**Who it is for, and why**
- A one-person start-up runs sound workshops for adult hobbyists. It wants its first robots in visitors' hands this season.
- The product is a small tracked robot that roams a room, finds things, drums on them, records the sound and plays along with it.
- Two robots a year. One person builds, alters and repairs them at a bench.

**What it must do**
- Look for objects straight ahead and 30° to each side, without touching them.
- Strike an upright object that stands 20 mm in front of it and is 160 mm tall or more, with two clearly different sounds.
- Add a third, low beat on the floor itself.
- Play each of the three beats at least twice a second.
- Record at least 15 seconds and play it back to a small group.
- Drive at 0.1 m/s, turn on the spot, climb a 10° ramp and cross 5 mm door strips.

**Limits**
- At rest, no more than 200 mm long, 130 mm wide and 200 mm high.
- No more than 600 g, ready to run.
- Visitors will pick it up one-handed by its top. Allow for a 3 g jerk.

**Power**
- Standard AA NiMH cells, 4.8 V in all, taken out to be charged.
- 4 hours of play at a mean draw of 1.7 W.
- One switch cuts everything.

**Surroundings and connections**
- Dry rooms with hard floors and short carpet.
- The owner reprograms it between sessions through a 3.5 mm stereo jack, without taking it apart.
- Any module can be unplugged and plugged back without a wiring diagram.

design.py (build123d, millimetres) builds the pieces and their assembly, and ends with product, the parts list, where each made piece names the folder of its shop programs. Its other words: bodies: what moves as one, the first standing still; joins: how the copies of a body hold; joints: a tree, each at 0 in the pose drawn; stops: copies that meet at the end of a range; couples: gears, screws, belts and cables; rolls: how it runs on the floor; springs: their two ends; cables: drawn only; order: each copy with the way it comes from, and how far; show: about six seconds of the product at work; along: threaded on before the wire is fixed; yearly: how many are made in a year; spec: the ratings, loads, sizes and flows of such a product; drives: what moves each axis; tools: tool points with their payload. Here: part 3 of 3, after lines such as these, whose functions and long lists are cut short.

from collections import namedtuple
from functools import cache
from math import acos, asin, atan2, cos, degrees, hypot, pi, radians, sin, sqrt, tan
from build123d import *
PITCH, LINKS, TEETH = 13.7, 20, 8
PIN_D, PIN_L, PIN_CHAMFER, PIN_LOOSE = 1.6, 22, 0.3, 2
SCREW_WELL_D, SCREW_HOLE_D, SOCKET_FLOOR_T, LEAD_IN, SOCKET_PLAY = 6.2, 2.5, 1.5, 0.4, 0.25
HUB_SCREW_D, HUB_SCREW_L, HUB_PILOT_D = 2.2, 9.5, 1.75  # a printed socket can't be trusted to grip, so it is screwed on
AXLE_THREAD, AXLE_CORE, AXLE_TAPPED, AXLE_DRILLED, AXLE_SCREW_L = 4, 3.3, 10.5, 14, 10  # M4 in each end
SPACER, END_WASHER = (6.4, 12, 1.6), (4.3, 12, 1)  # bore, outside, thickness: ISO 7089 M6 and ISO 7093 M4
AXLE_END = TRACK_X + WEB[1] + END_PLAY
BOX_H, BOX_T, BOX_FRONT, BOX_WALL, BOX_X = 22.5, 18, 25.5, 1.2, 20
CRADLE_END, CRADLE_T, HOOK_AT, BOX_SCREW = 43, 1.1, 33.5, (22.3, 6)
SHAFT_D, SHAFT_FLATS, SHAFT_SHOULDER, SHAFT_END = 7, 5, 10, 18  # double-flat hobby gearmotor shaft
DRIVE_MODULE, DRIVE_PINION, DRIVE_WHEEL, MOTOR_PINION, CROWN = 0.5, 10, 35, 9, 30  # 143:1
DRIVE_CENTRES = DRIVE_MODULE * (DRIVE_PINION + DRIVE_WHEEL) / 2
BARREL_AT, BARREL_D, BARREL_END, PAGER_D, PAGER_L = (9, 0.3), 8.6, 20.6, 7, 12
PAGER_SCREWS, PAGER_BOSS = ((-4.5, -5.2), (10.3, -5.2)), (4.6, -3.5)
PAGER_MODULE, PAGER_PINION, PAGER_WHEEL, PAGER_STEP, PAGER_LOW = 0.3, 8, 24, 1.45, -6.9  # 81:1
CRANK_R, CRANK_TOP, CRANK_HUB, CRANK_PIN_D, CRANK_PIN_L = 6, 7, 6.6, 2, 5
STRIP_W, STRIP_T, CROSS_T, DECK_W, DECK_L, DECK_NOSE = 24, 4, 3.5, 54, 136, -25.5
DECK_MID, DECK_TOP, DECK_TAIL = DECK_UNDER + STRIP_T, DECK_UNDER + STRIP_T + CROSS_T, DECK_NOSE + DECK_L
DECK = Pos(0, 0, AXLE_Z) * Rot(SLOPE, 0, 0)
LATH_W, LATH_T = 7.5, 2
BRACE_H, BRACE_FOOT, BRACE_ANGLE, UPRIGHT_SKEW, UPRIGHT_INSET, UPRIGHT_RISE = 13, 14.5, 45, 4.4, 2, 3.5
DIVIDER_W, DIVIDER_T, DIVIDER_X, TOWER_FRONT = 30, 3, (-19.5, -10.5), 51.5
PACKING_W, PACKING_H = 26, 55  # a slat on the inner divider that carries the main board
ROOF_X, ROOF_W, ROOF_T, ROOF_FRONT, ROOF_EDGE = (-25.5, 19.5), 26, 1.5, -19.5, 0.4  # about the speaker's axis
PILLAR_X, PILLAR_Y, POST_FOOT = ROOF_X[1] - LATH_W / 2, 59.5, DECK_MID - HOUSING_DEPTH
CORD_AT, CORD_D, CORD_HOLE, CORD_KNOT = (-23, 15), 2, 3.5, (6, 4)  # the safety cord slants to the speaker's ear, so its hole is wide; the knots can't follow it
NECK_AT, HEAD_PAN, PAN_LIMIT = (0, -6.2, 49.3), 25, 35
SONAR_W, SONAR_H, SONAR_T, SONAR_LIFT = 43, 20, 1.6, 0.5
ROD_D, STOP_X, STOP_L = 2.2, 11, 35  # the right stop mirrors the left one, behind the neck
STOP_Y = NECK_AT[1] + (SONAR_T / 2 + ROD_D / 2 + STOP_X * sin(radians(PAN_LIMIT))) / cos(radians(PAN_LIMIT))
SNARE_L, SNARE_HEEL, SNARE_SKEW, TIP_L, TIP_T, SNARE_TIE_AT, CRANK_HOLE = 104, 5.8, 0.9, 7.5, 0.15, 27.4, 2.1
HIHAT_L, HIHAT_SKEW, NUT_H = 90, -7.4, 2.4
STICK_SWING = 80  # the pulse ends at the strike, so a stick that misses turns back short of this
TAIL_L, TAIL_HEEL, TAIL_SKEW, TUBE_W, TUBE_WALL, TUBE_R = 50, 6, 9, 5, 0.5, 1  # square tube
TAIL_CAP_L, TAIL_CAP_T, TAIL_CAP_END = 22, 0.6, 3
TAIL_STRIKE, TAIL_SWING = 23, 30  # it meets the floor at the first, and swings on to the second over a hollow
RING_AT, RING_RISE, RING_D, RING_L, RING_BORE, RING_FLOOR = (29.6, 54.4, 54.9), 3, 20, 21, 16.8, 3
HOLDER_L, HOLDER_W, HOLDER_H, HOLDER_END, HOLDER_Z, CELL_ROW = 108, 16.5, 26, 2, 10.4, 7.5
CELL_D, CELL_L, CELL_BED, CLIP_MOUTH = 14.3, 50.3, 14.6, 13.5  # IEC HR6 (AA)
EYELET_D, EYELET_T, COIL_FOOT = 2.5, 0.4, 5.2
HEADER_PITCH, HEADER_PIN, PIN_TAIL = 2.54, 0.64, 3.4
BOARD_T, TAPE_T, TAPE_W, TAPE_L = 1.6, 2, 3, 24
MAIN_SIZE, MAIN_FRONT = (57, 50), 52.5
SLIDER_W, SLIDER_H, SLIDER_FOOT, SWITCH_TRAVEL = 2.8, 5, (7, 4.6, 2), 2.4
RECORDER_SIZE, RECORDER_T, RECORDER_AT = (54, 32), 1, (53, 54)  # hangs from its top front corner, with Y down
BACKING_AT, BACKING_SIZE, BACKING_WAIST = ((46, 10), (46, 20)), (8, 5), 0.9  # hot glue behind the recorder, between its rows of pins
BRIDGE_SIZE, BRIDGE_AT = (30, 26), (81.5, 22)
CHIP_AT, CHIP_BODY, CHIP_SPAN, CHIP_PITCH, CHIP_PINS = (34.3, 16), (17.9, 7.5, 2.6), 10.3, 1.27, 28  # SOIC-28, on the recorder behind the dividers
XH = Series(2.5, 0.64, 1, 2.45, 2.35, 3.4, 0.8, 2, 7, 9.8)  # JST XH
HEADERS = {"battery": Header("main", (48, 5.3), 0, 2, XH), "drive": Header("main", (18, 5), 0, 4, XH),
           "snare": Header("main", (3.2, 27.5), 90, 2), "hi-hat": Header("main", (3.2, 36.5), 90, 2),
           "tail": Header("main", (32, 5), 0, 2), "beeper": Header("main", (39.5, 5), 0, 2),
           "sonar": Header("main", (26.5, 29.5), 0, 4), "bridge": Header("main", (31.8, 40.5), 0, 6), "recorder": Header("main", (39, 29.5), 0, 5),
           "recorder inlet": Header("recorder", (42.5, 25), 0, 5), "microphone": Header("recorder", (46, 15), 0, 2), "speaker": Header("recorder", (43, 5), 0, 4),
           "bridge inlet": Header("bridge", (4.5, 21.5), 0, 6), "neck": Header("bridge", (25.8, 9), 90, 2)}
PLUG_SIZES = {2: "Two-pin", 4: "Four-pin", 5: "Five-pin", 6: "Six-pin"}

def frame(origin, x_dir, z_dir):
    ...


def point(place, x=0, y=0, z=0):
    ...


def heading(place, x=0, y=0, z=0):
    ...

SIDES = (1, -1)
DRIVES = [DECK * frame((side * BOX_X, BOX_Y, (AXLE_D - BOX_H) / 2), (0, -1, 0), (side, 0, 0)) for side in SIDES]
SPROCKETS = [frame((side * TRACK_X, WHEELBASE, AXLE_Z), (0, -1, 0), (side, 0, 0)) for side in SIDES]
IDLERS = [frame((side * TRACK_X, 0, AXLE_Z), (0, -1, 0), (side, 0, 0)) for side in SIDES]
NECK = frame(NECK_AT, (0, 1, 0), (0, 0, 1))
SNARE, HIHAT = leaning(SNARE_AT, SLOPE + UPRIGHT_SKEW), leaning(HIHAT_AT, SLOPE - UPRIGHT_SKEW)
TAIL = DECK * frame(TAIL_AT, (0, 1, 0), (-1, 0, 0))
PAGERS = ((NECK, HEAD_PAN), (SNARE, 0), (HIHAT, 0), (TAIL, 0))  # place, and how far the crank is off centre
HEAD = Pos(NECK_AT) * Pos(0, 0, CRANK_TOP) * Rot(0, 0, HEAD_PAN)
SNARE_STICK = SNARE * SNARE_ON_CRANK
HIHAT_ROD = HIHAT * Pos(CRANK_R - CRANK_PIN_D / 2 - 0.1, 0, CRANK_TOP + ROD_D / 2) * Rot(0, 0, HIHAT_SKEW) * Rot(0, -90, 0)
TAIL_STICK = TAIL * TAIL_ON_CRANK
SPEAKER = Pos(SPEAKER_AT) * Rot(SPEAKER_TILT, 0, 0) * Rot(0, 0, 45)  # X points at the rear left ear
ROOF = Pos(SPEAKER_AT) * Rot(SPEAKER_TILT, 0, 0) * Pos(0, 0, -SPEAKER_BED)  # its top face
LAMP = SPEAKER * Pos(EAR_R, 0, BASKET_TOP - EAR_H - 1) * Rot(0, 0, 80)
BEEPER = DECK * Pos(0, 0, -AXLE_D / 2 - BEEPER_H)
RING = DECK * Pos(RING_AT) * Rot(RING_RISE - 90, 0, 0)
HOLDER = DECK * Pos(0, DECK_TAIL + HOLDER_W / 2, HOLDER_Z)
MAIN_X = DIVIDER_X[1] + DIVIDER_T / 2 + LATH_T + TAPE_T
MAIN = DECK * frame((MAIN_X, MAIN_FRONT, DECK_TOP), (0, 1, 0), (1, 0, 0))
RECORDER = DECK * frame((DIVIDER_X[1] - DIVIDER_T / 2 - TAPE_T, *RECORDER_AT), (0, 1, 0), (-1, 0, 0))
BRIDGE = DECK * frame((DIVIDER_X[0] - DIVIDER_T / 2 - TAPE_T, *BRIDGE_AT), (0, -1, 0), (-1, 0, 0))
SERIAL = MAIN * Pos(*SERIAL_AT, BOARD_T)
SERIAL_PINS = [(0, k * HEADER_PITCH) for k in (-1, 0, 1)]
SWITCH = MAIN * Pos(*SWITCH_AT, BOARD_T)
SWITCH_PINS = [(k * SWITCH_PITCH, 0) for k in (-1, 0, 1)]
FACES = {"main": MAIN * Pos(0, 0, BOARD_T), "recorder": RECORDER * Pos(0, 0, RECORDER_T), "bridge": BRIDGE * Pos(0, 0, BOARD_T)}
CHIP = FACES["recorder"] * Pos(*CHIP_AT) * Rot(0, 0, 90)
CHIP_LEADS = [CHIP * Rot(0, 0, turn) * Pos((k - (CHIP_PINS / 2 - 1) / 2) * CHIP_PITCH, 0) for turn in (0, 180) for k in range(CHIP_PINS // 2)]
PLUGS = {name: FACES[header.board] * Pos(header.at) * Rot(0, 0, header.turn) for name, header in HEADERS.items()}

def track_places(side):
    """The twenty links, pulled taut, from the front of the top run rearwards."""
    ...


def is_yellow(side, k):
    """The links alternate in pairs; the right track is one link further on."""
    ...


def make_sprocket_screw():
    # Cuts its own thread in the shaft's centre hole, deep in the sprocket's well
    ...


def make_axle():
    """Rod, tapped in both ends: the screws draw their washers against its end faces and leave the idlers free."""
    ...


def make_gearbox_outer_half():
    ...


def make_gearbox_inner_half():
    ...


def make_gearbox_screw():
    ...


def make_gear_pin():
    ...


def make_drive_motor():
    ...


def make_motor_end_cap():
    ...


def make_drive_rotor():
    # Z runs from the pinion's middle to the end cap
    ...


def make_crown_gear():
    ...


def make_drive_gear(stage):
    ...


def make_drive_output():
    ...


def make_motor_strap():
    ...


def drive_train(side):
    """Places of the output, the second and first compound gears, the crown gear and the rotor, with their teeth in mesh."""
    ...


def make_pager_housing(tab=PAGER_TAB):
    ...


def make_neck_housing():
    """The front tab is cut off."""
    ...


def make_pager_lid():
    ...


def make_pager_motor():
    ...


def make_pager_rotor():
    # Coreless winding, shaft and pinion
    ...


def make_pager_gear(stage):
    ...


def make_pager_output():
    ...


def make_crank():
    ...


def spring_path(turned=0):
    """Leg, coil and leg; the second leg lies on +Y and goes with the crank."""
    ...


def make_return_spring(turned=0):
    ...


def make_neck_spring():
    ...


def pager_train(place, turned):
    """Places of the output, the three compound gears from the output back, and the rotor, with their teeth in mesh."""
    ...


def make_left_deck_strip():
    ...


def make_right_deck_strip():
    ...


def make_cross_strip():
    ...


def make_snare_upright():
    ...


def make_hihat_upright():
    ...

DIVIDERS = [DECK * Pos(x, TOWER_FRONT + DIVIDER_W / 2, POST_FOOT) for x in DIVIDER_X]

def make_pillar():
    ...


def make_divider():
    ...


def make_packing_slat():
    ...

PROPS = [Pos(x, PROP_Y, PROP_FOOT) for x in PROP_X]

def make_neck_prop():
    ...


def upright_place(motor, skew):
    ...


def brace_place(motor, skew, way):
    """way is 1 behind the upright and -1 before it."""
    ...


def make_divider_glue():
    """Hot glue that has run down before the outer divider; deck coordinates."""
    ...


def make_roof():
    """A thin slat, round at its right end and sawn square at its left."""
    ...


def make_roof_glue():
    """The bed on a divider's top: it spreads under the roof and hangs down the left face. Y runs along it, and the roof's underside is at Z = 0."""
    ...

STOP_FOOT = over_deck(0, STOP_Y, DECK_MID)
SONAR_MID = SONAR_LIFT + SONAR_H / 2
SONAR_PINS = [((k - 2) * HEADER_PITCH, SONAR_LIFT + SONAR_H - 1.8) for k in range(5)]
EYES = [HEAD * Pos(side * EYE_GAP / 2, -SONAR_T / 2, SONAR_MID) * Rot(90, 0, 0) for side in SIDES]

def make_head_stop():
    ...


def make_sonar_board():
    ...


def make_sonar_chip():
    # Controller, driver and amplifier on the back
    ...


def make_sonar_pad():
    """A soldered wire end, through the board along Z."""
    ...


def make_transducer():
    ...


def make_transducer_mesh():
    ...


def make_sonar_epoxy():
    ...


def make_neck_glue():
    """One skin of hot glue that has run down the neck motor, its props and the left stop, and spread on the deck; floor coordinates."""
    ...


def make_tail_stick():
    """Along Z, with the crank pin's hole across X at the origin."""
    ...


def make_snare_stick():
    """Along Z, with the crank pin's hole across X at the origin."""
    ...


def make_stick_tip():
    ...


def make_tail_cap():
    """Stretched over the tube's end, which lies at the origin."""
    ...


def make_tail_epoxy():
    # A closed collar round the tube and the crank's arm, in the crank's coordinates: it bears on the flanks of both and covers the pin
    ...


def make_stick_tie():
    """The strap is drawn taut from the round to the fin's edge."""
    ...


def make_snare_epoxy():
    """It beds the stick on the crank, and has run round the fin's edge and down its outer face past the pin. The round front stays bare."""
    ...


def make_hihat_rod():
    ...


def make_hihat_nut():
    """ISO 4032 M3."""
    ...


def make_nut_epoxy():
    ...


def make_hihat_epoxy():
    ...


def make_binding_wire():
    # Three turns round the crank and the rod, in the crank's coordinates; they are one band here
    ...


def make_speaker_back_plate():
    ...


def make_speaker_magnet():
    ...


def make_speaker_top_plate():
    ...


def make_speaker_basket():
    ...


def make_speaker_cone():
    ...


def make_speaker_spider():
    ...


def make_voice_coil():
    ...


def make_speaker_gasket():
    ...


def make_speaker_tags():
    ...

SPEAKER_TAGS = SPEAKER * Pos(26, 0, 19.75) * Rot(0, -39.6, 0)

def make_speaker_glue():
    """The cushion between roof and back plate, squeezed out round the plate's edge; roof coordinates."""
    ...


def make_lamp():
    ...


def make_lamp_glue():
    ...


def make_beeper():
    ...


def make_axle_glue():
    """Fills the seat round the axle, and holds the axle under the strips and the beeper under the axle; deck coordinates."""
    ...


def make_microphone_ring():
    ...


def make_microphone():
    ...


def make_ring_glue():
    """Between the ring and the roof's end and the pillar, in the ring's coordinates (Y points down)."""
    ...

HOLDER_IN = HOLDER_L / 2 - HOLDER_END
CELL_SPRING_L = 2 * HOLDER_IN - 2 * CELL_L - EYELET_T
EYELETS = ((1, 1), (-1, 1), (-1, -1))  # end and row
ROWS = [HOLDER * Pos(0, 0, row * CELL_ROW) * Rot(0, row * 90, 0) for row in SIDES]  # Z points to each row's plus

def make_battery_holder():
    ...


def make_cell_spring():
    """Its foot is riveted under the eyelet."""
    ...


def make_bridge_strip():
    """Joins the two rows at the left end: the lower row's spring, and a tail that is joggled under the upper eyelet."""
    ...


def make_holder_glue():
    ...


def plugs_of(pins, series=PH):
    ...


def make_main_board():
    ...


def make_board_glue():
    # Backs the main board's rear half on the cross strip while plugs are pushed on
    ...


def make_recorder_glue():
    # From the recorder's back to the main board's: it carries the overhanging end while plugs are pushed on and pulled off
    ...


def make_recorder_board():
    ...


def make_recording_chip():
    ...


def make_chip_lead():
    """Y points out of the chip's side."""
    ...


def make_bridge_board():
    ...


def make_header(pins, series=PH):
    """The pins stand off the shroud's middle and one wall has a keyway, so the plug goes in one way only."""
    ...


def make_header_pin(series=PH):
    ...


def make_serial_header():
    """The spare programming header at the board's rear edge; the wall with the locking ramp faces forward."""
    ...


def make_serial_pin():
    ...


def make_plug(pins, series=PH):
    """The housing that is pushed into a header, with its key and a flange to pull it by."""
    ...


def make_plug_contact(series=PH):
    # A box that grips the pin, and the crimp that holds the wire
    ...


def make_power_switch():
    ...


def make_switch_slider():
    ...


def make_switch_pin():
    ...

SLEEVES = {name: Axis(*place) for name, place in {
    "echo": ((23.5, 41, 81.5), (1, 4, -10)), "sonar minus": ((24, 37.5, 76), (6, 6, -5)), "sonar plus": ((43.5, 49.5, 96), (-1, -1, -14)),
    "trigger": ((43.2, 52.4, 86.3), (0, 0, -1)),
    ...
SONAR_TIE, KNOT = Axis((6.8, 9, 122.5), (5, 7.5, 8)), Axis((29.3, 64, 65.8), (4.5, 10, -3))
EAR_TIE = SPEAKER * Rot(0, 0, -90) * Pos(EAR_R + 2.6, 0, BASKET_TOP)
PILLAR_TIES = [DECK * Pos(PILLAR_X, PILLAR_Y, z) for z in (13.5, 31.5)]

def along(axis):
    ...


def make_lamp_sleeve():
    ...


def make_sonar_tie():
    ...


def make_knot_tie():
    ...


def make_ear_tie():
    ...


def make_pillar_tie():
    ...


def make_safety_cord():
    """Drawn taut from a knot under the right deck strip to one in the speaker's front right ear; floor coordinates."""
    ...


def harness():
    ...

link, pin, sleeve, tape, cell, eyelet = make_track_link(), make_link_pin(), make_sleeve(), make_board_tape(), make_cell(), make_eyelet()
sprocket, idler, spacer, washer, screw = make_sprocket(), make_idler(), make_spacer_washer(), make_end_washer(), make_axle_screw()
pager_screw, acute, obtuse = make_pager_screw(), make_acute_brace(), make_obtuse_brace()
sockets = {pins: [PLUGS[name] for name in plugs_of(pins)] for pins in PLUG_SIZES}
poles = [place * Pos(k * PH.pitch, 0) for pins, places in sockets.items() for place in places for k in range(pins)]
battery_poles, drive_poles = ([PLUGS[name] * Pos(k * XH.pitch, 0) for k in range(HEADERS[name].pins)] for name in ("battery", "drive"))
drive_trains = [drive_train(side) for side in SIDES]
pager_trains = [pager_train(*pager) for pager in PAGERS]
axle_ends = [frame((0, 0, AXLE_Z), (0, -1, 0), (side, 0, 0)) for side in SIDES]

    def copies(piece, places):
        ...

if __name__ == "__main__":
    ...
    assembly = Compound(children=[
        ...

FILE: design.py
        *copies(pin, track_places(1)),  # Link pin
        # Running gear
        *copies(sprocket, SPROCKETS),  # Sprocket
        *copies(make_sprocket_screw(), [box * Pos(0, 0, SHAFT_END + SOCKET_FLOOR_T) for box in DRIVES]),  # Sprocket screw
        *copies(idler, IDLERS),  # Idler
        DECK * make_axle(),  # Axle-1
        *[end * Pos(0, 0, DECK_W / 2 + k * SPACER[2]) * spacer for end in axle_ends for k in range(2)],  # Spacer washer
        *[end * Pos(0, 0, AXLE_END) * washer for end in axle_ends],  # End washer
        *[end * Pos(0, 0, AXLE_END + END_WASHER[2]) * screw for end in axle_ends],  # Axle screw
        # Right track
        *[place * link for k, place in enumerate(track_places(-1)) if is_yellow(-1, k)],  # Yellow link
        *[place * link for k, place in enumerate(track_places(-1)) if not is_yellow(-1, k)],  # Black link
        *copies(pin, [place * Rot(0, 0, 180) for place in track_places(-1)]),  # Link pin
        # Drive gearmotors, left and right
        *copies(make_gearbox_outer_half(), DRIVES),  # Gearbox outer half
        *copies(make_gearbox_inner_half(), DRIVES),  # Gearbox inner half
        *copies(make_gearbox_screw(), [box * Pos(BOX_SCREW[0], s * BOX_SCREW[1], BOX_T / 2 - 1.8) for box in DRIVES for s in SIDES]),  # Gearbox screw
        *copies(make_gear_pin(), [box * Pos(DRIVE_CENTRES, 0, 0) for box in DRIVES]),  # Gear pin
        *copies(make_drive_motor(), DRIVES),  # Drive motor
        *copies(make_motor_end_cap(), DRIVES),  # Motor end cap
        *copies(make_motor_strap(), DRIVES),  # Motor strap
        *copies(make_drive_output(), [train[0] for train in drive_trains]),  # Drive output gear
        *copies(make_drive_gear(1), [train[1] for train in drive_trains]),  # Drive second gear
        *copies(make_drive_gear(0), [train[2] for train in drive_trains]),  # Drive first gear
        *copies(make_crown_gear(), [train[3] for train in drive_trains]),  # Crown gear
        *copies(make_drive_rotor(), [train[4] for train in drive_trains]),  # Drive rotor
        # Wooden frame
        DECK * make_left_deck_strip(),  # Left deck strip-1
        DECK * make_right_deck_strip(),  # Right deck strip-1
        *copies(make_cross_strip(), [DECK * Pos(0, y, DECK_MID) for y in (DECK_NOSE + STRIP_W / 2, DECK_TAIL - STRIP_W / 2)]),  # Cross strip
        upright_place(SNARE, UPRIGHT_SKEW) * make_snare_upright(),  # Snare upright-1
        upright_place(HIHAT, -UPRIGHT_SKEW) * make_hihat_upright(),  # Hi-hat upright-1
        *copies(acute, [brace_place(SNARE, UPRIGHT_SKEW, -1), brace_place(HIHAT, -UPRIGHT_SKEW, 1)]),  # Acute brace
        *copies(obtuse, [brace_place(SNARE, UPRIGHT_SKEW, 1), brace_place(HIHAT, -UPRIGHT_SKEW, -1)]),  # Obtuse brace
        *copies(make_divider(), DIVIDERS),  # Divider
        DECK * Pos(DIVIDER_X[1] + (DIVIDER_T + LATH_T) / 2, MAIN_FRONT + PACKING_W / 2, DECK_MID) * make_packing_slat(),  # Packing slat-1
        DECK * make_divider_glue(),  # Divider glue-1
        DECK * Pos(PILLAR_X, PILLAR_Y, POST_FOOT) * make_pillar(),  # Pillar-1
        ROOF * make_roof(),  # Roof-1
        *copies(make_roof_glue(), [ROOF * Pos(x, ROOF_FRONT + ROOF_W / 2, -ROOF_T) for x in DIVIDER_X]),  # Roof glue
        *copies(make_neck_prop(), PROPS),  # Neck prop
        # Pager gearmotors: neck, snare, hi-hat, tail
        NECK * make_neck_housing(),  # Neck housing-1
        *copies(make_pager_housing(), [SNARE, HIHAT, TAIL]),  # Stick housing
        *copies(make_pager_lid(), [place for place, _ in PAGERS]),  # Pager lid
        *copies(pager_screw, [place * Pos(*at) for place, _ in PAGERS for at in PAGER_SCREWS]),  # Lid screw
        *copies(make_pager_motor(), [place * Pos(*BARREL_AT) for place, _ in PAGERS]),  # Pager motor
        *copies(make_pager_output(), [train[0] for train in pager_trains]),  # Pager output gear
        *copies(make_pager_gear(2), [train[1] for train in pager_trains]),  # Pager third gear
        *copies(make_pager_gear(1), [train[2] for train in pager_trains]),  # Pager second gear
        *copies(make_pager_gear(0), [train[3] for train in pager_trains]),  # Pager first gear
        *copies(make_pager_rotor(), [train[4] for train in pager_trains]),  # Pager rotor
        *copies(make_crank(), [train[0] for train in pager_trains]),  # Crank
        *copies(pager_screw, [train[0] * Pos(0, 0, CRANK_TOP - 1) for train in pager_trains]),  # Crank screw
        NECK * make_neck_spring(),  # Neck return spring-1

        *copies(make_return_spring(), [SNARE, HIHAT, TAIL]),  # Return spring
        # Head
        HEAD * make_sonar_board(),  # Sonar board-1
        *copies(make_sonar_chip(), [HEAD * Pos(x, SONAR_T / 2, SONAR_MID + 1.5) for x in (-11.5, 0, 11.5)]),  # Sonar chip
        *copies(make_sonar_pad(), [HEAD * Pos(x, 0, z) * Rot(90, 0, 0) for k, (x, z) in enumerate(SONAR_PINS) if k != 3]),  # Sonar pad
        *copies(make_transducer(), EYES),  # Sonar transducer
        *copies(make_transducer_mesh(), EYES),  # Transducer mesh
        HEAD * make_sonar_epoxy(),  # Sonar epoxy-1
        *copies(make_head_stop(), [Pos(side * STOP_X, STOP_Y, STOP_FOOT) for side in SIDES]),  # Head stop
        Pos() * make_neck_glue(),  # Neck glue-1
        # Sticks
        SNARE_STICK * make_snare_stick(),  # Snare stick-1
        SNARE_STICK * Pos(0, 0, SNARE_L - SNARE_HEEL) * make_stick_tip(),  # Stick tip-1
        SNARE_STICK * Pos(0, 0, SNARE_TIE_AT) * make_stick_tie(),  # Stick tie-1
        SNARE_STICK * make_snare_epoxy(),  # Snare epoxy-1
        HIHAT_ROD * make_hihat_rod(),  # Hi-hat rod-1
        HIHAT_ROD * make_hihat_epoxy(),  # Hi-hat epoxy-1
        HIHAT * make_binding_wire(),  # Binding wire-1
        HIHAT_ROD * Pos(0, 0, HIHAT_L - NUT_H) * make_hihat_nut(),  # Hi-hat nut-1
        HIHAT_ROD * Pos(0, 0, HIHAT_L - NUT_H) * make_nut_epoxy(),  # Nut epoxy-1
        TAIL_STICK * make_tail_stick(),  # Tail stick-1
        TAIL_STICK * Pos(0, 0, TAIL_L - TAIL_HEEL) * make_tail_cap(),  # Tail cap-1
        TAIL * make_tail_epoxy(),  # Tail epoxy-1
        # Sound
        SPEAKER * make_speaker_back_plate(),  # Speaker back plate-1
        SPEAKER * make_speaker_magnet(),  # Speaker magnet-1
        SPEAKER * make_speaker_top_plate(),  # Speaker top plate-1
        SPEAKER * make_speaker_basket(),  # Speaker basket-1
        SPEAKER * make_speaker_cone(),  # Speaker cone-1
        SPEAKER * make_speaker_spider(),  # Speaker spider-1
        SPEAKER * make_voice_coil(),  # Voice coil-1
        SPEAKER * make_speaker_gasket(),  # Speaker gasket-1
        SPEAKER_TAGS * make_speaker_tags(),  # Speaker tags-1
        ROOF * make_speaker_glue(),  # Speaker glue-1
        LAMP * make_lamp(),  # Record lamp-1
        LAMP * make_lamp_glue(),  # Lamp glue-1
        BEEPER * make_beeper(),  # Lower speaker-1
        DECK * make_axle_glue(),  # Axle glue-1
        RING * make_microphone_ring(),  # Microphone ring-1
        RING * Pos(0, 0, RING_L - RING_FLOOR) * make_microphone(),  # Microphone-1
        RING * make_ring_glue(),  # Ring glue-1
        # Battery
        HOLDER * make_battery_holder(),  # Battery holder-1
        *copies(eyelet, [HOLDER * Pos(x * HOLDER_IN, 0, z * CELL_ROW) * Rot(0, x * 90, 0) for x, z in EYELETS]),  # Holder eyelet
        HOLDER * Pos(HOLDER_IN, 0, 0) * make_bridge_strip(),  # Holder strip-1
        ROWS[0] * Pos(0, 0, EYELET_T - HOLDER_IN) * make_cell_spring(),  # Holder spring-1
        *copies(cell, [row * Pos(0, 0, CELL_SPRING_L - HOLDER_IN + k * CELL_L) for row in ROWS for k in range(2)]),  # Cell
        *copies(make_holder_glue(), [DECK * Pos(side * 17.5, DECK_TAIL, DECK_TOP) for side in SIDES]),  # Holder glue
        # Boards and harness
        MAIN * make_main_board(),  # Main board-1
        RECORDER * make_recorder_board(),  # Recorder board-1
        CHIP * make_recording_chip(),  # Recording chip-1
        *copies(make_chip_lead(), CHIP_LEADS),  # Chip lead
        BRIDGE * make_bridge_board(),  # Neck bridge board-1
        *copies(tape, [board * Pos(x, y) for board, x, height in ((MAIN, 2, MAIN_SIZE[1]), (RECORDER, 2, RECORDER_SIZE[1]), (BRIDGE, 3, BRIDGE_SIZE[1])) for y in (0, height - TAPE_W)]),  # Board tape
        DECK * Pos(MAIN_X, DECK_TAIL - STRIP_W / 2 - 2.5, DECK_TOP) * Rot(0, 0, -90) * make_board_glue(),  # Board glue-1
        *copies(make_recorder_glue(), [RECORDER * Pos(at) for at in BACKING_AT]),  # Recorder glue
        SERIAL * make_serial_header(),  # Serial header-1
        *copies(make_serial_pin(), [SERIAL * Pos(at) for at in SERIAL_PINS]),  # Serial pin
        SWITCH * make_power_switch(),  # Power switch-1
        SWITCH * Pos(-SWITCH_TRAVEL / 2, 0) * make_switch_slider(),  # Switch slider-1
        *copies(make_switch_pin(), [SWITCH * Pos(at) for at in SWITCH_PINS]),  # Switch pin
        PLUGS["battery"] * make_header(2, XH),  # Battery header-1
        PLUGS["battery"] * make_plug(2, XH),  # Battery plug-1
        *copies(make_header_pin(XH), battery_poles),  # Battery pin
        *copies(make_plug_contact(XH), battery_poles),  # Battery contact
        PLUGS["drive"] * make_header(4, XH),  # Drive header-1
        PLUGS["drive"] * make_plug(4, XH),  # Drive plug-1
        *copies(make_header_pin(XH), drive_poles),  # Drive header pin
        *copies(make_plug_contact(XH), drive_poles),  # Drive plug contact
        *copies(make_header(2), sockets[2]),  # Two-pin header
        *copies(make_header(4), sockets[4]),  # Four-pin header
        *copies(make_header(5), sockets[5]),  # Five-pin header
        *copies(make_header(6), sockets[6]),  # Six-pin header
        *copies(make_plug(2), sockets[2]),  # Two-pin plug
        *copies(make_plug(4), sockets[4]),  # Four-pin plug
        *copies(make_plug(5), sockets[5]),  # Five-pin plug
        *copies(make_plug(6), sockets[6]),  # Six-pin plug
        *copies(make_header_pin(), poles),  # Header pin
        *copies(make_plug_contact(), poles),  # Plug contact
        *copies(sleeve, [along(axis) for axis in SLEEVES.values()]),  # Sleeve
        *copies(make_lamp_sleeve(), [LAMP * Pos(0, s * HEADER_PITCH / 2) for s in SIDES]),  # Lamp sleeve
        frame(SONAR_TIE.position, Vector(0, 1, 0).cross(SONAR_TIE.direction), SONAR_TIE.direction) * make_sonar_tie(),  # Sonar tie-1
        frame(KNOT.position, KNOT.direction.cross(Vector(0, 0, 1)), KNOT.direction) * make_knot_tie(),  # Knot tie-1
        EAR_TIE * Pos(0.2, 0, -0.75) * Rot(0, -90, 0) * Rot(90, 0, 0) * make_ear_tie(),  # Ear tie-1
        *copies(make_pillar_tie(), [place * Pos(0, LATH_T / 2 - 4.3) for place in PILLAR_TIES]),  # Pillar tie
        Pos() * make_safety_cord(),  # Safety cord-1
    ])


def named(piece, *numbers):
    return [f"{piece}-{n}" for n in numbers]


def link_name(side, k):
    before = sum(is_yellow(side, i) == is_yellow(side, k) for i in range(k))
    return f"{'Yellow' if is_yellow(side, k) else 'Black'} link-{before + 1 + (side < 0) * LINKS // 2}"


def pin_name(side, k):
    return f"Link pin-{k + 1 + (side < 0) * LINKS}"


def made(folder, material, finish):
    return {"folder": folder, "material": material, "finish": finish}


def bought(name, material, finish, **more):
    return {"bought": name, "material": material, "finish": finish, **more}


def hinge(name, place, **more):
    return {"name": name, "type": "hinge", "on": "frame", "moves": name, "at": list(place.position), "axis": list(heading(place, z=1)), **more}


def put(copies, way=None, travel=20):
    return {"put": copies if isinstance(copies, list) else [copies], **({"from": list(Vector(way).normalized()), "travel": travel} if way else {})}


def in_place(copies, how):
    return {"put": copies if isinstance(copies, list) else [copies], "in_place": how}


WOOD, WHITE, IVORY, BLACK, YELLOW = "beech", "#ece8dc plastic", "#d8d4c0 plastic", "#18181a plastic", "#f0d020 plastic"
GM9 = "GM9 right-angle gearmotor: 130-size brushed motor 3-6 V with a 143:1 gearbox, 0.3 N m stalled"
GM10 = "GM10 pager gearmotor: 7 mm coreless motor 3-5 V with an 81:1 gearbox and return spring, 0.012 N m stalled"
SRF05, TOP_SPEAKER, CELL_HOLDER = "SRF05 ultrasonic ranger module 5 V 4 mA", "3 inch loudspeaker with four ears, 16 ohm 1 W", "battery holder 4 x AA, long 2 x 2"
PH_HEADER, PH_PLUG = "JST PH keyed shrouded header, 2 mm pitch, 2 A", "JST PH keyed connector, housing with crimp contacts, 2 A"
XH_HEADER, XH_PLUG = "JST XH keyed shrouded header, 2.5 mm pitch, 3 A", "JST XH keyed connector, housing with crimp contacts, 3 A"
SLIDE_SWITCH = "C&K 1101 slide switch, one pole, with detent, 6 A 28 V"
LOCKING_HEADER = "three-pin 2.54 mm friction-lock header, 4 A"
RECORDING_CHIP = "ISD1720 voice recording chip, 20 s at 8 kHz, SOIC-28"
HOT_GLUE, EPOXY = bought("hot-melt glue, poured resin", "resin", "#ddd6d6 plastic"), bought("five-minute epoxy, poured resin", "resin", "#c4bc98 plastic")

PIECES = {
    "Yellow link": made("track_link", "PA12", YELLOW), "Black link": made("track_link", "PA12", BLACK),
    "Link pin": bought(f"knurled hinge pin {PIN_D} x {PIN_L}, straight knurl at one end", "stainless steel 304", "stainless steel", grams=0.35),
    "Sprocket": made("sprocket", "PA12", BLACK), "Idler": made("idler", "PA12", BLACK),
    "Sprocket screw": {"bought": f"TAPPING {HUB_SCREW_D}x{HUB_SCREW_L}", "finish": "blackened steel"},
    "Axle": made("axle", "aluminium 6061-T6", "aluminium"),
    "Spacer washer": {"bought": "ISO7089 M6"}, "End washer": bought("wide washer ISO 7093 M4", "steel", "zinc steel"),
    "Axle screw": bought(f"slotted cheese-head screw ISO 1207 M{AXLE_THREAD}x{AXLE_SCREW_L} with a locking patch", "steel", "zinc steel",
                         threads=[{"male": True, "d": AXLE_THREAD, "pitch": 0.7, "from": [0, 0, 0], "to": [0, 0, -AXLE_SCREW_L]}]),
    "Gearbox outer half": bought(GM9, "ABS", IVORY, grams=3.2), "Gearbox inner half": bought(GM9, "ABS", IVORY, grams=3.4),
    "Gearbox screw": bought(GM9, "steel", "brass", grams=0.4), "Gear pin": bought(GM9, "steel", "steel", grams=0.4),
    "Drive motor": bought(GM9, "steel", "zinc steel", grams=11), "Motor end cap": bought(GM9, "PA6", WHITE, grams=1.4),
    "Motor strap": bought(GM9, "PVC", "#e4e0d4 plastic", grams=0.7), "Drive output gear": bought(GM9, "acetal (POM)", WHITE, grams=1.5),
    **{name: bought(GM9, "acetal (POM)", WHITE, grams=0.6) for name in ("Drive second gear", "Drive first gear", "Crown gear")},
    "Drive rotor": bought(GM9, "steel", "copper", grams=7),
    **{name: made(name.lower().replace(" ", "_").replace("-", ""), WOOD, WOOD) for name in (
        "Left deck strip", "Right deck strip", "Cross strip", "Snare upright", "Hi-hat upright", "Acute brace", "Obtuse brace", "Divider", "Packing slat", "Pillar", "Roof", "Neck prop")},
    "Neck housing": bought(GM10, "PA6", WHITE, grams=1.5), "Stick housing": bought(GM10, "PA6", WHITE, grams=1.5), "Pager lid": bought(GM10, "PA6", WHITE, grams=0.5),
    "Lid screw": bought(GM10, "steel", "zinc steel", grams=0.1), "Crank screw": bought(GM10, "steel", "zinc steel", grams=0.1),
    "Pager motor": bought(GM10, "steel", "zinc steel", grams=1.7), "Pager rotor": bought(GM10, "copper", "copper", grams=0.5),
    "Pager output gear": bought(GM10, "acetal (POM)", WHITE, grams=0.1), "Crank": bought(GM10, "PA6", WHITE, grams=0.3),
    **{f"Pager {stage} gear": bought(GM10, "acetal (POM)", WHITE, grams=0.06) for stage in ("first", "second", "third")},
    "Neck return spring": bought(GM10, "spring steel", "steel", grams=0.06), "Return spring": bought(GM10, "spring steel", "steel", grams=0.06),
    "Sonar board": bought(SRF05, "FR4", "#0c6038 plastic", grams=2.6), "Sonar chip": bought(SRF05, "plastic", BLACK, grams=0.15),
    "Sonar pad": bought(SRF05, "tin", "zinc steel", grams=0.03), "Sonar transducer": bought(SRF05, "aluminium", "aluminium", inside=BLACK, grams=2.4),
    "Transducer mesh": bought(SRF05, "steel", "stainless steel", grams=0.1),
    "Head stop": made("head_stop", "phenolic laminate", "#d8d4b8 plastic"),
    "Snare stick": made("snare_stick", "aluminium 5052-H32", "aluminium"), "Tail stick": made("tail_stick", "aluminium 6063-T6", "aluminium"),
    "Hi-hat rod": bought(f"pultruded glass-fibre kite rod {ROD_D} x {HIHAT_L}", "glass fibre", "#b4b498 plastic", grams=0.7),
    "Tail cap": bought(f"dip-moulded rubber end cap for {TUBE_W} mm tube", "rubber", "black rubber"),
    "Hi-hat nut": {"bought": "ISO4032 M3"},
    "Stick tip": bought("black PVC tape", "PVC", BLACK, flexible=True), "Binding wire": bought("tinned copper binding wire 0.25", "copper", "zinc steel", flexible=True),
    **{name: EPOXY for name in ("Sonar epoxy", "Snare epoxy", "Hi-hat epoxy", "Nut epoxy", "Tail epoxy")},
    **{name: HOT_GLUE for name in ("Neck glue", "Speaker glue", "Lamp glue", "Axle glue", "Ring glue", "Board glue", "Recorder glue", "Divider glue", "Roof glue")},
    "Holder glue": {**HOT_GLUE, "finish": "#787470 plastic"},
    "Speaker back plate": bought(TOP_SPEAKER, "steel", "#b0a478 paint", grams=39), "Speaker magnet": bought(TOP_SPEAKER, "ferrite", "#404044 plastic", grams=46),
    "Speaker top plate": bought(TOP_SPEAKER, "steel", "#b0a478 paint", grams=22), "Speaker basket": bought(TOP_SPEAKER, "steel", "zinc steel", grams=22),
    "Speaker cone": bought(TOP_SPEAKER, "paper", "#80747a paint", grams=1.2), "Speaker spider": bought(TOP_SPEAKER, "fabric", "#8a4a28 paint", grams=0.3),
    "Voice coil": bought(TOP_SPEAKER, "copper", "copper", grams=0.6), "Speaker gasket": bought(TOP_SPEAKER, "card", "#303030 paint", grams=1),
    "Speaker tags": bought(TOP_SPEAKER, "brass", "zinc steel", grams=0.3),
    "Record lamp": {"bought": "LED 3", "finish": "#d02020 plastic"},
    "Lower speaker": bought("27 mm mylar loudspeaker 32 ohm 0.25 W", "plastic", "#28584c plastic", grams=5),
    "Microphone ring": {**made("microphone_ring", "PA12", "chrome paint"), "inside": BLACK},
    "Microphone": bought("electret microphone capsule 9.7 x 4.5", "aluminium", BLACK, grams=0.7),
    "Battery holder": bought(CELL_HOLDER, "ABS", BLACK, grams=10), "Holder eyelet": bought(CELL_HOLDER, "brass", "chrome", grams=0.15),
    "Holder strip": bought(CELL_HOLDER, "spring steel", "chrome", grams=0.35), "Holder spring": bought(CELL_HOLDER, "spring steel", "chrome", grams=0.1),
    "Cell": bought("NiMH cell AA 1.2 V 2.1 Ah", "steel", "#c4cc40 plastic", grams=27),
    "Main board": made("main_board", "FR4", BLACK), "Recorder board": made("recorder_board", "FR4", "#183c90 plastic"),
    "Neck bridge board": made("bridge_board", "FR4", "#0c6038 plastic"),
    "Board tape": bought("double-sided foam tape 2 mm", "foam", WHITE),
    "Recording chip": bought(RECORDING_CHIP, "plastic", BLACK, grams=0.7), "Chip lead": bought(RECORDING_CHIP, "copper", "zinc steel"),
    "Serial header": bought(LOCKING_HEADER, "PA6", "#e4d8b8 plastic"), "Serial pin": bought(LOCKING_HEADER, "brass", "zinc steel"),
    "Power switch": bought(SLIDE_SWITCH, "PA6", BLACK, grams=1.2), "Switch slider": bought(SLIDE_SWITCH, "PA6", BLACK, grams=0.2),
    "Switch pin": bought(SLIDE_SWITCH, "brass", "zinc steel", grams=0.05),
    "Battery header": bought(XH_HEADER, "PA6", BLACK), "Battery pin": bought(XH_HEADER, "brass", "zinc steel"),
    "Battery plug": bought(XH_PLUG, "PA6", BLACK), "Battery contact": bought(XH_PLUG, "phosphor bronze", "zinc steel", grams=0.06),
    "Drive header": bought(XH_HEADER, "PA6", BLACK), "Drive header pin": bought(XH_HEADER, "brass", "zinc steel"),
    "Drive plug": bought(XH_PLUG, "PA6", BLACK), "Drive plug contact": bought(XH_PLUG, "phosphor bronze", "zinc steel", grams=0.06),
    **{f"{size} header": bought(PH_HEADER, "PA6", BLACK) for size in PLUG_SIZES.values()}, "Header pin": bought(PH_HEADER, "brass", "zinc steel"),
    **{f"{size} plug": bought(PH_PLUG, "PA6", BLACK) for size in PLUG_SIZES.values()}, "Plug contact": bought(PH_PLUG, "phosphor bronze", "zinc steel", grams=0.04),
    "Sleeve": bought("heat-shrink sleeve 2.4, yellow", "PVC", "#e8c840 plastic", flexible=True),
    "Lamp sleeve": bought("heat-shrink sleeve 2.4, black", "PVC", BLACK, flexible=True),
    **{name: bought("nylon cable tie 2.5 x 100, yellow", "PA6", YELLOW, flexible=True) for name in ("Stick tie", "Sonar tie")},
    **{name: bought("nylon cable tie 2.5 x 100, black", "PA6", BLACK, flexible=True) for name in ("Knot tie", "Ear tie", "Pillar tie")},
    "Safety cord": bought(f"braided nylon cord {CORD_D} mm", "PA6", BLACK, flexible=True),
}

UP, DOWN, AFT = heading(DECK, z=1), heading(DECK, z=-1), heading(DECK, y=1)
SONAR = ["Sonar board-1", *named("Sonar chip", 1, 2, 3), *named("Sonar pad", 1, 2, 3, 4), *named("Sonar transducer", 1, 2), *named("Transducer mesh", 1, 2)]
SPEAKER_PARTS = [f"{name}-1" for name, piece in PIECES.items() if piece.get("bought") == TOP_SPEAKER]
HOLDER_PARTS = ["Battery holder-1", *named("Holder eyelet", 1, 2, 3), "Holder strip-1", "Holder spring-1"]
SWITCH_PARTS = ["Power switch-1", "Switch slider-1", *named("Switch pin", 1, 2, 3)]
CHIP_PARTS = ["Recording chip-1", *named("Chip lead", *range(1, CHIP_PINS + 1))]
BOARDS = {"main": "Main board-1", "recorder": "Recorder board-1", "bridge": "Neck bridge board-1"}
# Each header with its pins, and its plug with the contacts
CONNECTORS = {"battery": (["Battery header-1", *named("Battery pin", 1, 2)], ["Battery plug-1", *named("Battery contact", 1, 2)]),
              "drive": (["Drive header-1", *named("Drive header pin", 1, 2, 3, 4)], ["Drive plug-1", *named("Drive plug contact", 1, 2, 3, 4)])}
POLES = 0
for pins, size in PLUG_SIZES.items():
    for n, name in enumerate(plugs_of(pins), 1):
        numbers = range(POLES + 1, POLES + pins + 1)
        CONNECTORS[name] = ([f"{size} header-{n}", *named("Header pin", *numbers)], [f"{size} plug-{n}", *named("Plug contact", *numbers)])
        POLES += pins
CARRIED = {"head": [*SONAR, "Sonar epoxy-1"], "snare": ["Snare stick-1", "Stick tip-1", "Stick tie-1", "Snare epoxy-1"],
           "hi-hat": ["Hi-hat rod-1", "Hi-hat epoxy-1", "Binding wire-1", "Hi-hat nut-1", "Nut epoxy-1"], "tail": ["Tail stick-1", "Tail cap-1", "Tail epoxy-1"]}
RANGES = {"head": [-PAN_LIMIT - HEAD_PAN, PAN_LIMIT - HEAD_PAN], "snare": [0, STICK_SWING], "hi-hat": [0, STICK_SWING], "tail": [0, TAIL_SWING]}

bodies, joints, couples, drives, springs, joins, wheels, units = {"frame": ["Left deck strip-1"]}, [], [], [], [], [], [], {}


def gear_train(axis, copies, places, ratios):
    """Bodies, hinges and couples for the gears behind a driven output, from the output back to the rotor."""
    driver = axis
    for k, ratio in enumerate(ratios, 1):
        name = f"{axis} rotor" if k == len(ratios) else f"{axis} gear {k}"
        bodies[name] = [copies[k]]
        joints.append(hinge(name, places[k]))
        couples.append({"follows": name, "drive": driver, "ratio": ratio, "between": [copies[k], copies[k - 1]], "unit": True})
        driver = name


for n, (side, hand) in enumerate(zip(SIDES, ("left", "right")), 1):
    track, idler_name = f"{hand} track", f"{hand} idler"
    gears = [f"Drive output gear-{n}", f"Drive second gear-{n}", f"Drive first gear-{n}", f"Crown gear-{n}", f"Drive rotor-{n}"]
    units[track] = [*(f"{name}-{n}" for name in ("Gearbox outer half", "Gearbox inner half", "Gear pin", "Drive motor", "Motor end cap", "Motor strap")),
                    *named("Gearbox screw", 2 * n - 1, 2 * n), *gears]
    bodies[track], bodies[idler_name] = [f"Sprocket-{n}", f"Sprocket screw-{n}", gears[0]], [f"Idler-{n}"]
    joints += [hinge(track, SPROCKETS[n - 1]), hinge(idler_name, IDLERS[n - 1])]
    gear_train(track, gears, drive_train(side), [-DRIVE_WHEEL / DRIVE_PINION] * 3 + [CROWN / MOTOR_PINION])
    drives.append({"joint": track, "by": [f"Drive motor-{n}", gears[-1]], "rated": 0.08, "peak": 0.3, "speed": 390})
    wheels += [[track, f"Sprocket-{n}"], [idler_name, f"Idler-{n}"]]
    strip = f"{hand.title()} deck strip-1"
    joins += [[f"Gearbox outer half-{n}", strip, "glue"], [f"Gearbox inner half-{n}", strip, "glue"],
              ["Axle glue-1", strip, "glue"], ["Neck glue-1", strip, "glue"], ["Neck glue-1", f"Head stop-{n}", "glue"], ["Battery holder-1", strip, "glue"],
              [f"Holder glue-{n}", "Battery holder-1", "glue"], [f"Holder glue-{n}", "Cross strip-2", "glue"],
              *([cross, strip, "glue"] for cross in named("Cross strip", 1, 2))]
    upright = ("Snare upright-1", "Hi-hat upright-1")[n - 1]
    joins += [[upright, strip, "glue"], [upright, f"Stick housing-{n}", "glue"],
              *([f"{kind} brace-{n}", other, "glue"] for kind in ("Acute", "Obtuse") for other in (upright, strip))]
    couples.append({"follows": idler_name, "drive": track, "ratio": 1, "between": [f"Idler-{n}", f"Sprocket-{n}"], "belt": link_name(side, 0)})
    for k in range(LINKS):
        joins += [[pin_name(side, k), link_name(side, k), "press"], [pin_name(side, k), link_name(side, (k - 1) % LINKS), "linked"]]

for n, (axis, (place, turned)) in enumerate(zip(CARRIED, PAGERS), 1):
    gears = [*(f"Pager {stage} gear-{n}" for stage in ("output", "third", "second", "first")), f"Pager rotor-{n}"]
    housing, spring = (f"Stick housing-{n - 1}", f"Return spring-{n - 1}") if n > 1 else ("Neck housing-1", "Neck return spring-1")
    units[axis] = [housing, *(f"{name}-{n}" for name in ("Pager lid", "Pager motor", "Crank", "Crank screw")), *named("Lid screw", 2 * n - 1, 2 * n), *gears, spring]
    bodies[axis] = [f"Crank-{n}", f"Crank screw-{n}", gears[0], *CARRIED[axis]]
    joints.append(hinge(axis, place, range=RANGES[axis]))
    gear_train(axis, gears, pager_train(place, turned), [-PAGER_WHEEL / PAGER_PINION] * 4)
    drives.append({"joint": axis, "by": [f"Pager motor-{n}", gears[-1]], "rated": 0.005, "peak": 0.012, "speed": 1200})
    legs = place * spring_path(turned)
    springs.append({"copy": spring, "from": ["frame", list(legs @ 0)], "to": [axis, list(legs @ 1)]})

bodies["power"] = ["Switch slider-1"]
joints.append({"name": "power", "type": "slide", "on": "frame", "moves": "power", "at": list(SWITCH.position), "axis": list(AFT), "range": [0, SWITCH_TRAVEL],
               "holds_by": SWITCH_PARTS[:2]})

joins += [[a, b, "glue"] for a, others in {
    "Axle glue-1": ["Axle-1", "Lower speaker-1"], "Neck glue-1": ["Cross strip-1", "Neck housing-1", *named("Neck prop", 1, 2)],
    **{prop: ["Cross strip-1", "Neck housing-1"] for prop in named("Neck prop", 1, 2)},
    "Stick housing-3": ["Left deck strip-1", "Gearbox inner half-1"], "Battery holder-1": ["Cross strip-2"],
    "Divider-1": ["Right deck strip-1", "Roof glue-1", *named("Board tape", 5, 6)], "Divider-2": ["Right deck strip-1", "Roof glue-2", *named("Board tape", 3, 4)],
    "Packing slat-1": ["Divider-2", *named("Board tape", 1, 2)], "Roof-1": named("Roof glue", 1, 2),
    "Divider glue-1": ["Right deck strip-1", "Divider-1"], "Pillar-1": ["Left deck strip-1", "Roof-1"],
    "Board glue-1": ["Main board-1", "Cross strip-2"], "Main board-1": named("Board tape", 1, 2), "Recorder board-1": named("Board tape", 3, 4), "Neck bridge board-1": named("Board tape", 5, 6),
    **{glue: ["Main board-1", "Recorder board-1"] for glue in named("Recorder glue", 1, 2)},
    "Speaker glue-1": ["Roof-1", "Speaker back plate-1"], "Lamp glue-1": ["Speaker basket-1", "Record lamp-1"],
    "Ring glue-1": ["Roof-1", "Pillar-1", "Microphone ring-1"], "Microphone-1": ["Microphone ring-1"],
    "Sonar epoxy-1": ["Crank-1", "Sonar board-1"], "Snare epoxy-1": ["Crank-2", "Snare stick-1"], "Snare stick-1": ["Stick tip-1"],
    "Tail epoxy-1": ["Crank-4", "Tail stick-1"], "Tail stick-1": ["Crank-4", "Tail cap-1"],
    "Hi-hat epoxy-1": ["Crank-3", "Hi-hat rod-1"], "Nut epoxy-1": ["Hi-hat rod-1", "Hi-hat nut-1"]}.items() for b in others]
joins += [["Binding wire-1", "Crank-3", "tie"], ["Binding wire-1", "Hi-hat rod-1", "tie"], ["Stick tie-1", "Snare stick-1", "tie"],
          ["Ear tie-1", "Speaker basket-1", "tie"],
          ["Safety cord-1", "Speaker basket-1", "tie"], ["Safety cord-1", "Right deck strip-1", "tie"],
          *([tie, "Pillar-1", "tie"] for tie in named("Pillar tie", 1, 2)),
          *([pin, other, how] for pin in named("Serial pin", 1, 2, 3) for other, how in (("Main board-1", "solder"), ("Serial header-1", "press"))),
          *([pin, other, how] for name, (header, plug) in CONNECTORS.items() for pin, contact in zip(header[1:], plug[1:])
            for other, how in ((BOARDS[HEADERS[name].board], "solder"), (contact, "press"))),
          *([pin, "Main board-1", "solder"] for pin in SWITCH_PARTS[2:]),
          *([lead, "Recorder board-1", "solder"] for lead in CHIP_PARTS[1:]),
          *([cell, "Battery holder-1", "snap"] for cell in named("Cell", 1, 2, 3, 4))]


def track_steps(side):
    """The links are laid round the wheels one after another, closing at the rear; then the pins go in from outside."""
    places, last = track_places(side), LINKS // 2 - 2
    steps = [put(link_name(side, k % LINKS), heading(places[k % LINKS], 0, k < last + LINKS, 0.3), 8) for k in range(last + 1, last + 1 + LINKS)]
    return [*steps, put([pin_name(side, k) for k in range(LINKS)], (side, 0, 0), 25)]


def group(name, steps, way, travel):
    return [{"group": name, "steps": steps}, put(f"@{name}", way, travel)]


def soldered(board, *more):
    """A board with its headers, built aside."""
    parts = [*(header for name, (header, _) in CONNECTORS.items() if HEADERS[name].board == board), *more]
    return {"group": f"{board} board", "steps": [put(BOARDS[board]), *(put(copies, heading(FACES[board], z=1), 12) for copies in parts)]}


def plug_in(name):
    """Each plug is reached in the finished robot: over the track, or round the front of the pillar and the ring."""
    out, aside = heading(PLUGS[name], z=1), AFT * -15 if name in ("snare", "hi-hat") else UP * 8
    return {"put": CONNECTORS[name][1], "path": [list(move) for move in (out * 10, aside, out * 50)]}


ORDER = [
    put(["Left deck strip-1", "Right deck strip-1"]), put(named("Cross strip", 1, 2), UP),
    put(units["left track"], DOWN, 25), put(units["right track"], DOWN, 25),
    *group("front axle", [put("Axle-1"), *(put(copy, (side, 0, 0), 25) for n, side in enumerate(SIDES, 1) for copy in (
        *named("Spacer washer", 2 * n - 1, 2 * n), f"Idler-{n}", f"End washer-{n}", f"Axle screw-{n}"))], DOWN, 30),
    *(step for n, side in enumerate(SIDES, 1) for step in (put(f"Sprocket-{n}", (side, 0, 0), 25), put(f"Sprocket screw-{n}", (side, 0, 0), 25), *track_steps(side))),
    # The tracks are closed with the axle at the rear of its seat. It is pushed forward until both are just taut, let back 0.3, and held while the glue sets
    put("Lower speaker-1", DOWN), in_place("Axle glue-1", "poured"),
    *group("tail", [put(units["tail"]), put("Tail stick-1", (-1, 0, 0), 8), in_place("Tail epoxy-1", "poured"), put("Tail cap-1", heading(TAIL_STICK, z=1), 25)], DOWN, 20),
    put(HOLDER_PARTS, UP, 30), in_place(named("Holder glue", 1, 2), "poured"),
    put(named("Neck prop", 1, 2), (0, 0, 1)), put(units["head"], (0, 0, 1), 25), put(named("Head stop", 1, 2), (0, 0, 1), 30), in_place("Neck glue-1", "poured"),
    put(SONAR, (0, 0, 1), 15), in_place("Sonar epoxy-1", "poured"),
    soldered("bridge"), soldered("recorder", CHIP_PARTS), soldered("main", ["Serial header-1", *named("Serial pin", 1, 2, 3)], SWITCH_PARTS),
    *group("inner divider", [put("Divider-2"), put("Packing slat-1", (1, 0, 0), 5), put(named("Board tape", 1, 2), (1, 0, 0), 5), put("@main board", (1, 0, 0), 5),
                             put(named("Board tape", 3, 4), (-1, 0, 0), 5), put("@recorder board", (-1, 0, 0), 5),
                             in_place(named("Recorder glue", 1, 2), "poured")], UP, 65),
    *group("outer divider", [put("Divider-1"), put(named("Board tape", 5, 6), (-1, 0, 0), 5), put("@bridge board", (-1, 0, 0), 5)], UP, 65),
    in_place(["Board glue-1", "Divider glue-1"], "poured"),
    put("Pillar-1", UP), in_place(named("Roof glue", 1, 2), "poured"), put("Roof-1", UP, 10),
    put("Snare upright-1", heading(SNARE, -1)), put("Hi-hat upright-1", heading(HIHAT, -1)),
    put(["Acute brace-1", "Obtuse brace-1"], (1, 0, 0), 8), put(["Acute brace-2", "Obtuse brace-2"], (-1, 0, 0), 8),
    *group("hi-hat", [put(units["hi-hat"]), put("Hi-hat rod-1", (1, 0, 0), 8), in_place("Binding wire-1", "wound"), in_place("Hi-hat epoxy-1", "poured"),
                      put("Hi-hat nut-1", heading(HIHAT_ROD, z=1), 8), in_place("Nut epoxy-1", "poured")], heading(HIHAT, -1), 20),
    *group("snare", [put(units["snare"]), put("Snare stick-1", (1, 0, 0), 8), in_place("Snare epoxy-1", "poured"), in_place("Stick tip-1", "wound"),
                     in_place("Stick tie-1", "tied")], (1, 0, 0), 30),
    put(SPEAKER_PARTS, (0, 0, 1)), in_place("Speaker glue-1", "poured"), put("Record lamp-1", heading(LAMP, z=-1), 10), in_place("Lamp glue-1", "poured"),
    *group("microphone", [put("Microphone ring-1"), put("Microphone-1", AFT, 8)], (1, 0, 0), 20), in_place("Ring glue-1", "poured"),
    *(plug_in(name) for name in CONNECTORS),
    in_place([*named("Sleeve", *range(1, len(SLEEVES) + 1)), *named("Lamp sleeve", 1, 2)], "threaded"),
    in_place(["Sonar tie-1", "Ear tie-1", "Knot tie-1", *named("Pillar tie", 1, 2), "Safety cord-1"], "tied"),
    # The cells go in with the switch off. The one over the tail snaps in beside it and slides along on the clips' lips
    {"put": ["Cell-4"], "path": [list(DOWN * (CELL_BED - CELL_D) / 2), [CELL_L, 0, 0], list(DOWN * 14)]},
    put("Cell-3", DOWN, 14), put("Cell-1", UP), put("Cell-2", UP),
]


def beat(seconds, **move):
    return {"move": {name.replace("hihat", "hi-hat"): value for name, value in move.items()}, "seconds": seconds}


product = {
    "name": "Tracked drum-playing hobby robot",
    "yearly": 2,  # one builder makes them by hand, in ones and twos
    "pieces": PIECES, "bodies": bodies, "joins": joins, "joints": joints, "couples": couples, "drives": drives, "springs": springs,
    "stops": [*({"joint": "head", "at": at, "between": ["Sonar board-1", stop]} for at, stop in zip(RANGES["head"], named("Head stop", 2, 1))),
              *({"joint": "power", "at": at, "between": SWITCH_PARTS[:2]} for at in (0, SWITCH_TRAVEL))],
    "rolls": {"along": [0, -1, 0], "wheels": wheels},
    "tools": [{"on": "Stick tip-1", "at": list(point(SNARE_STICK, z=SNARE_L - SNARE_HEEL)), "payload_kg": 0},
              {"on": "Hi-hat nut-1", "at": list(point(HIHAT_ROD, z=HIHAT_L)), "payload_kg": 0},
              {"on": "Tail cap-1", "at": list(point(TAIL_STICK, z=TAIL_L - TAIL_HEEL + TAIL_CAP_END)), "payload_kg": 0}],

    # Motor rail: 4.8 V from four NiMH cells, 0.35 A mean and 2.5 A peak, by the battery plug to the main board, through a self-resetting fuse,
    # the slide switch and a transistor against reversed cells. The switch is the stop too: it cuts every drive.
    # Logic rail: 5 V, 0.2 A, from a step-up converter that holds it down to 2.5 V on the motor rail. The controller reads the motor rail,
    # and below 4.2 V at rest it puts both bridges to sleep and beeps.
    # Track motors, 0.2 A running and 0.6 A stalled: the main board's TB6612 (1.2 A a side, 0.3 V lost at stall), both by the four-pin drive plug.
    # Snare, hi-hat and tail motors, 0.3 A pulses: a BC817 each, by their own plugs. A pulse ends at the strike: 0.08 s for the snare, 0.1 s for the hi-hat.
    # With 4.7 ohm in line with each flyback diode the spring brings a stick home in about 0.2 s, and it swings 5 degrees past. Lower speaker: a fourth BC817.
    # Neck motor, 0.2 A: the TB6612 of the neck bridge board, by the neck plug; both rails, two inputs and the wake line come by the bridge lead.
    # Sonar, 4 mA: 5 V, ground, echo and trigger from the sonar plug, spliced to thin wires that arch to the head.
    # Recorder, 0.15 A: 5 V, ground, record and play by the recorder lead, whose fifth wire takes the microphone's level back to the controller, for claps.
    # Microphone, and top speaker with lamp: their own plugs on the recorder. No axis has a brake or an encoder.
    "cables": harness(),
    "order": ORDER,
    "show": [beat(0.5, head=RANGES["head"][0]), beat(0.5, head=RANGES["head"][1]), beat(0.3, head=-HEAD_PAN), beat(1.2, roll=110),
             *(step for _ in range(2) for step in (
                 beat(0.1, hihat=60, tail=TAIL_STRIKE), beat(0.3, hihat=0, tail=0), beat(0.1, hihat=60), beat(0.3, hihat=0, head=-HEAD_PAN - 20),
                 beat(0.1, snare=45, hihat=60), beat(0.3, snare=0, hihat=0), beat(0.1, hihat=60), beat(0.3, hihat=0, head=0))),
             beat(0.6, roll=70)],
    "spec": {"grams": 530, "volts": 4.8, "watts": 1.7, "run_hours": 4},
}
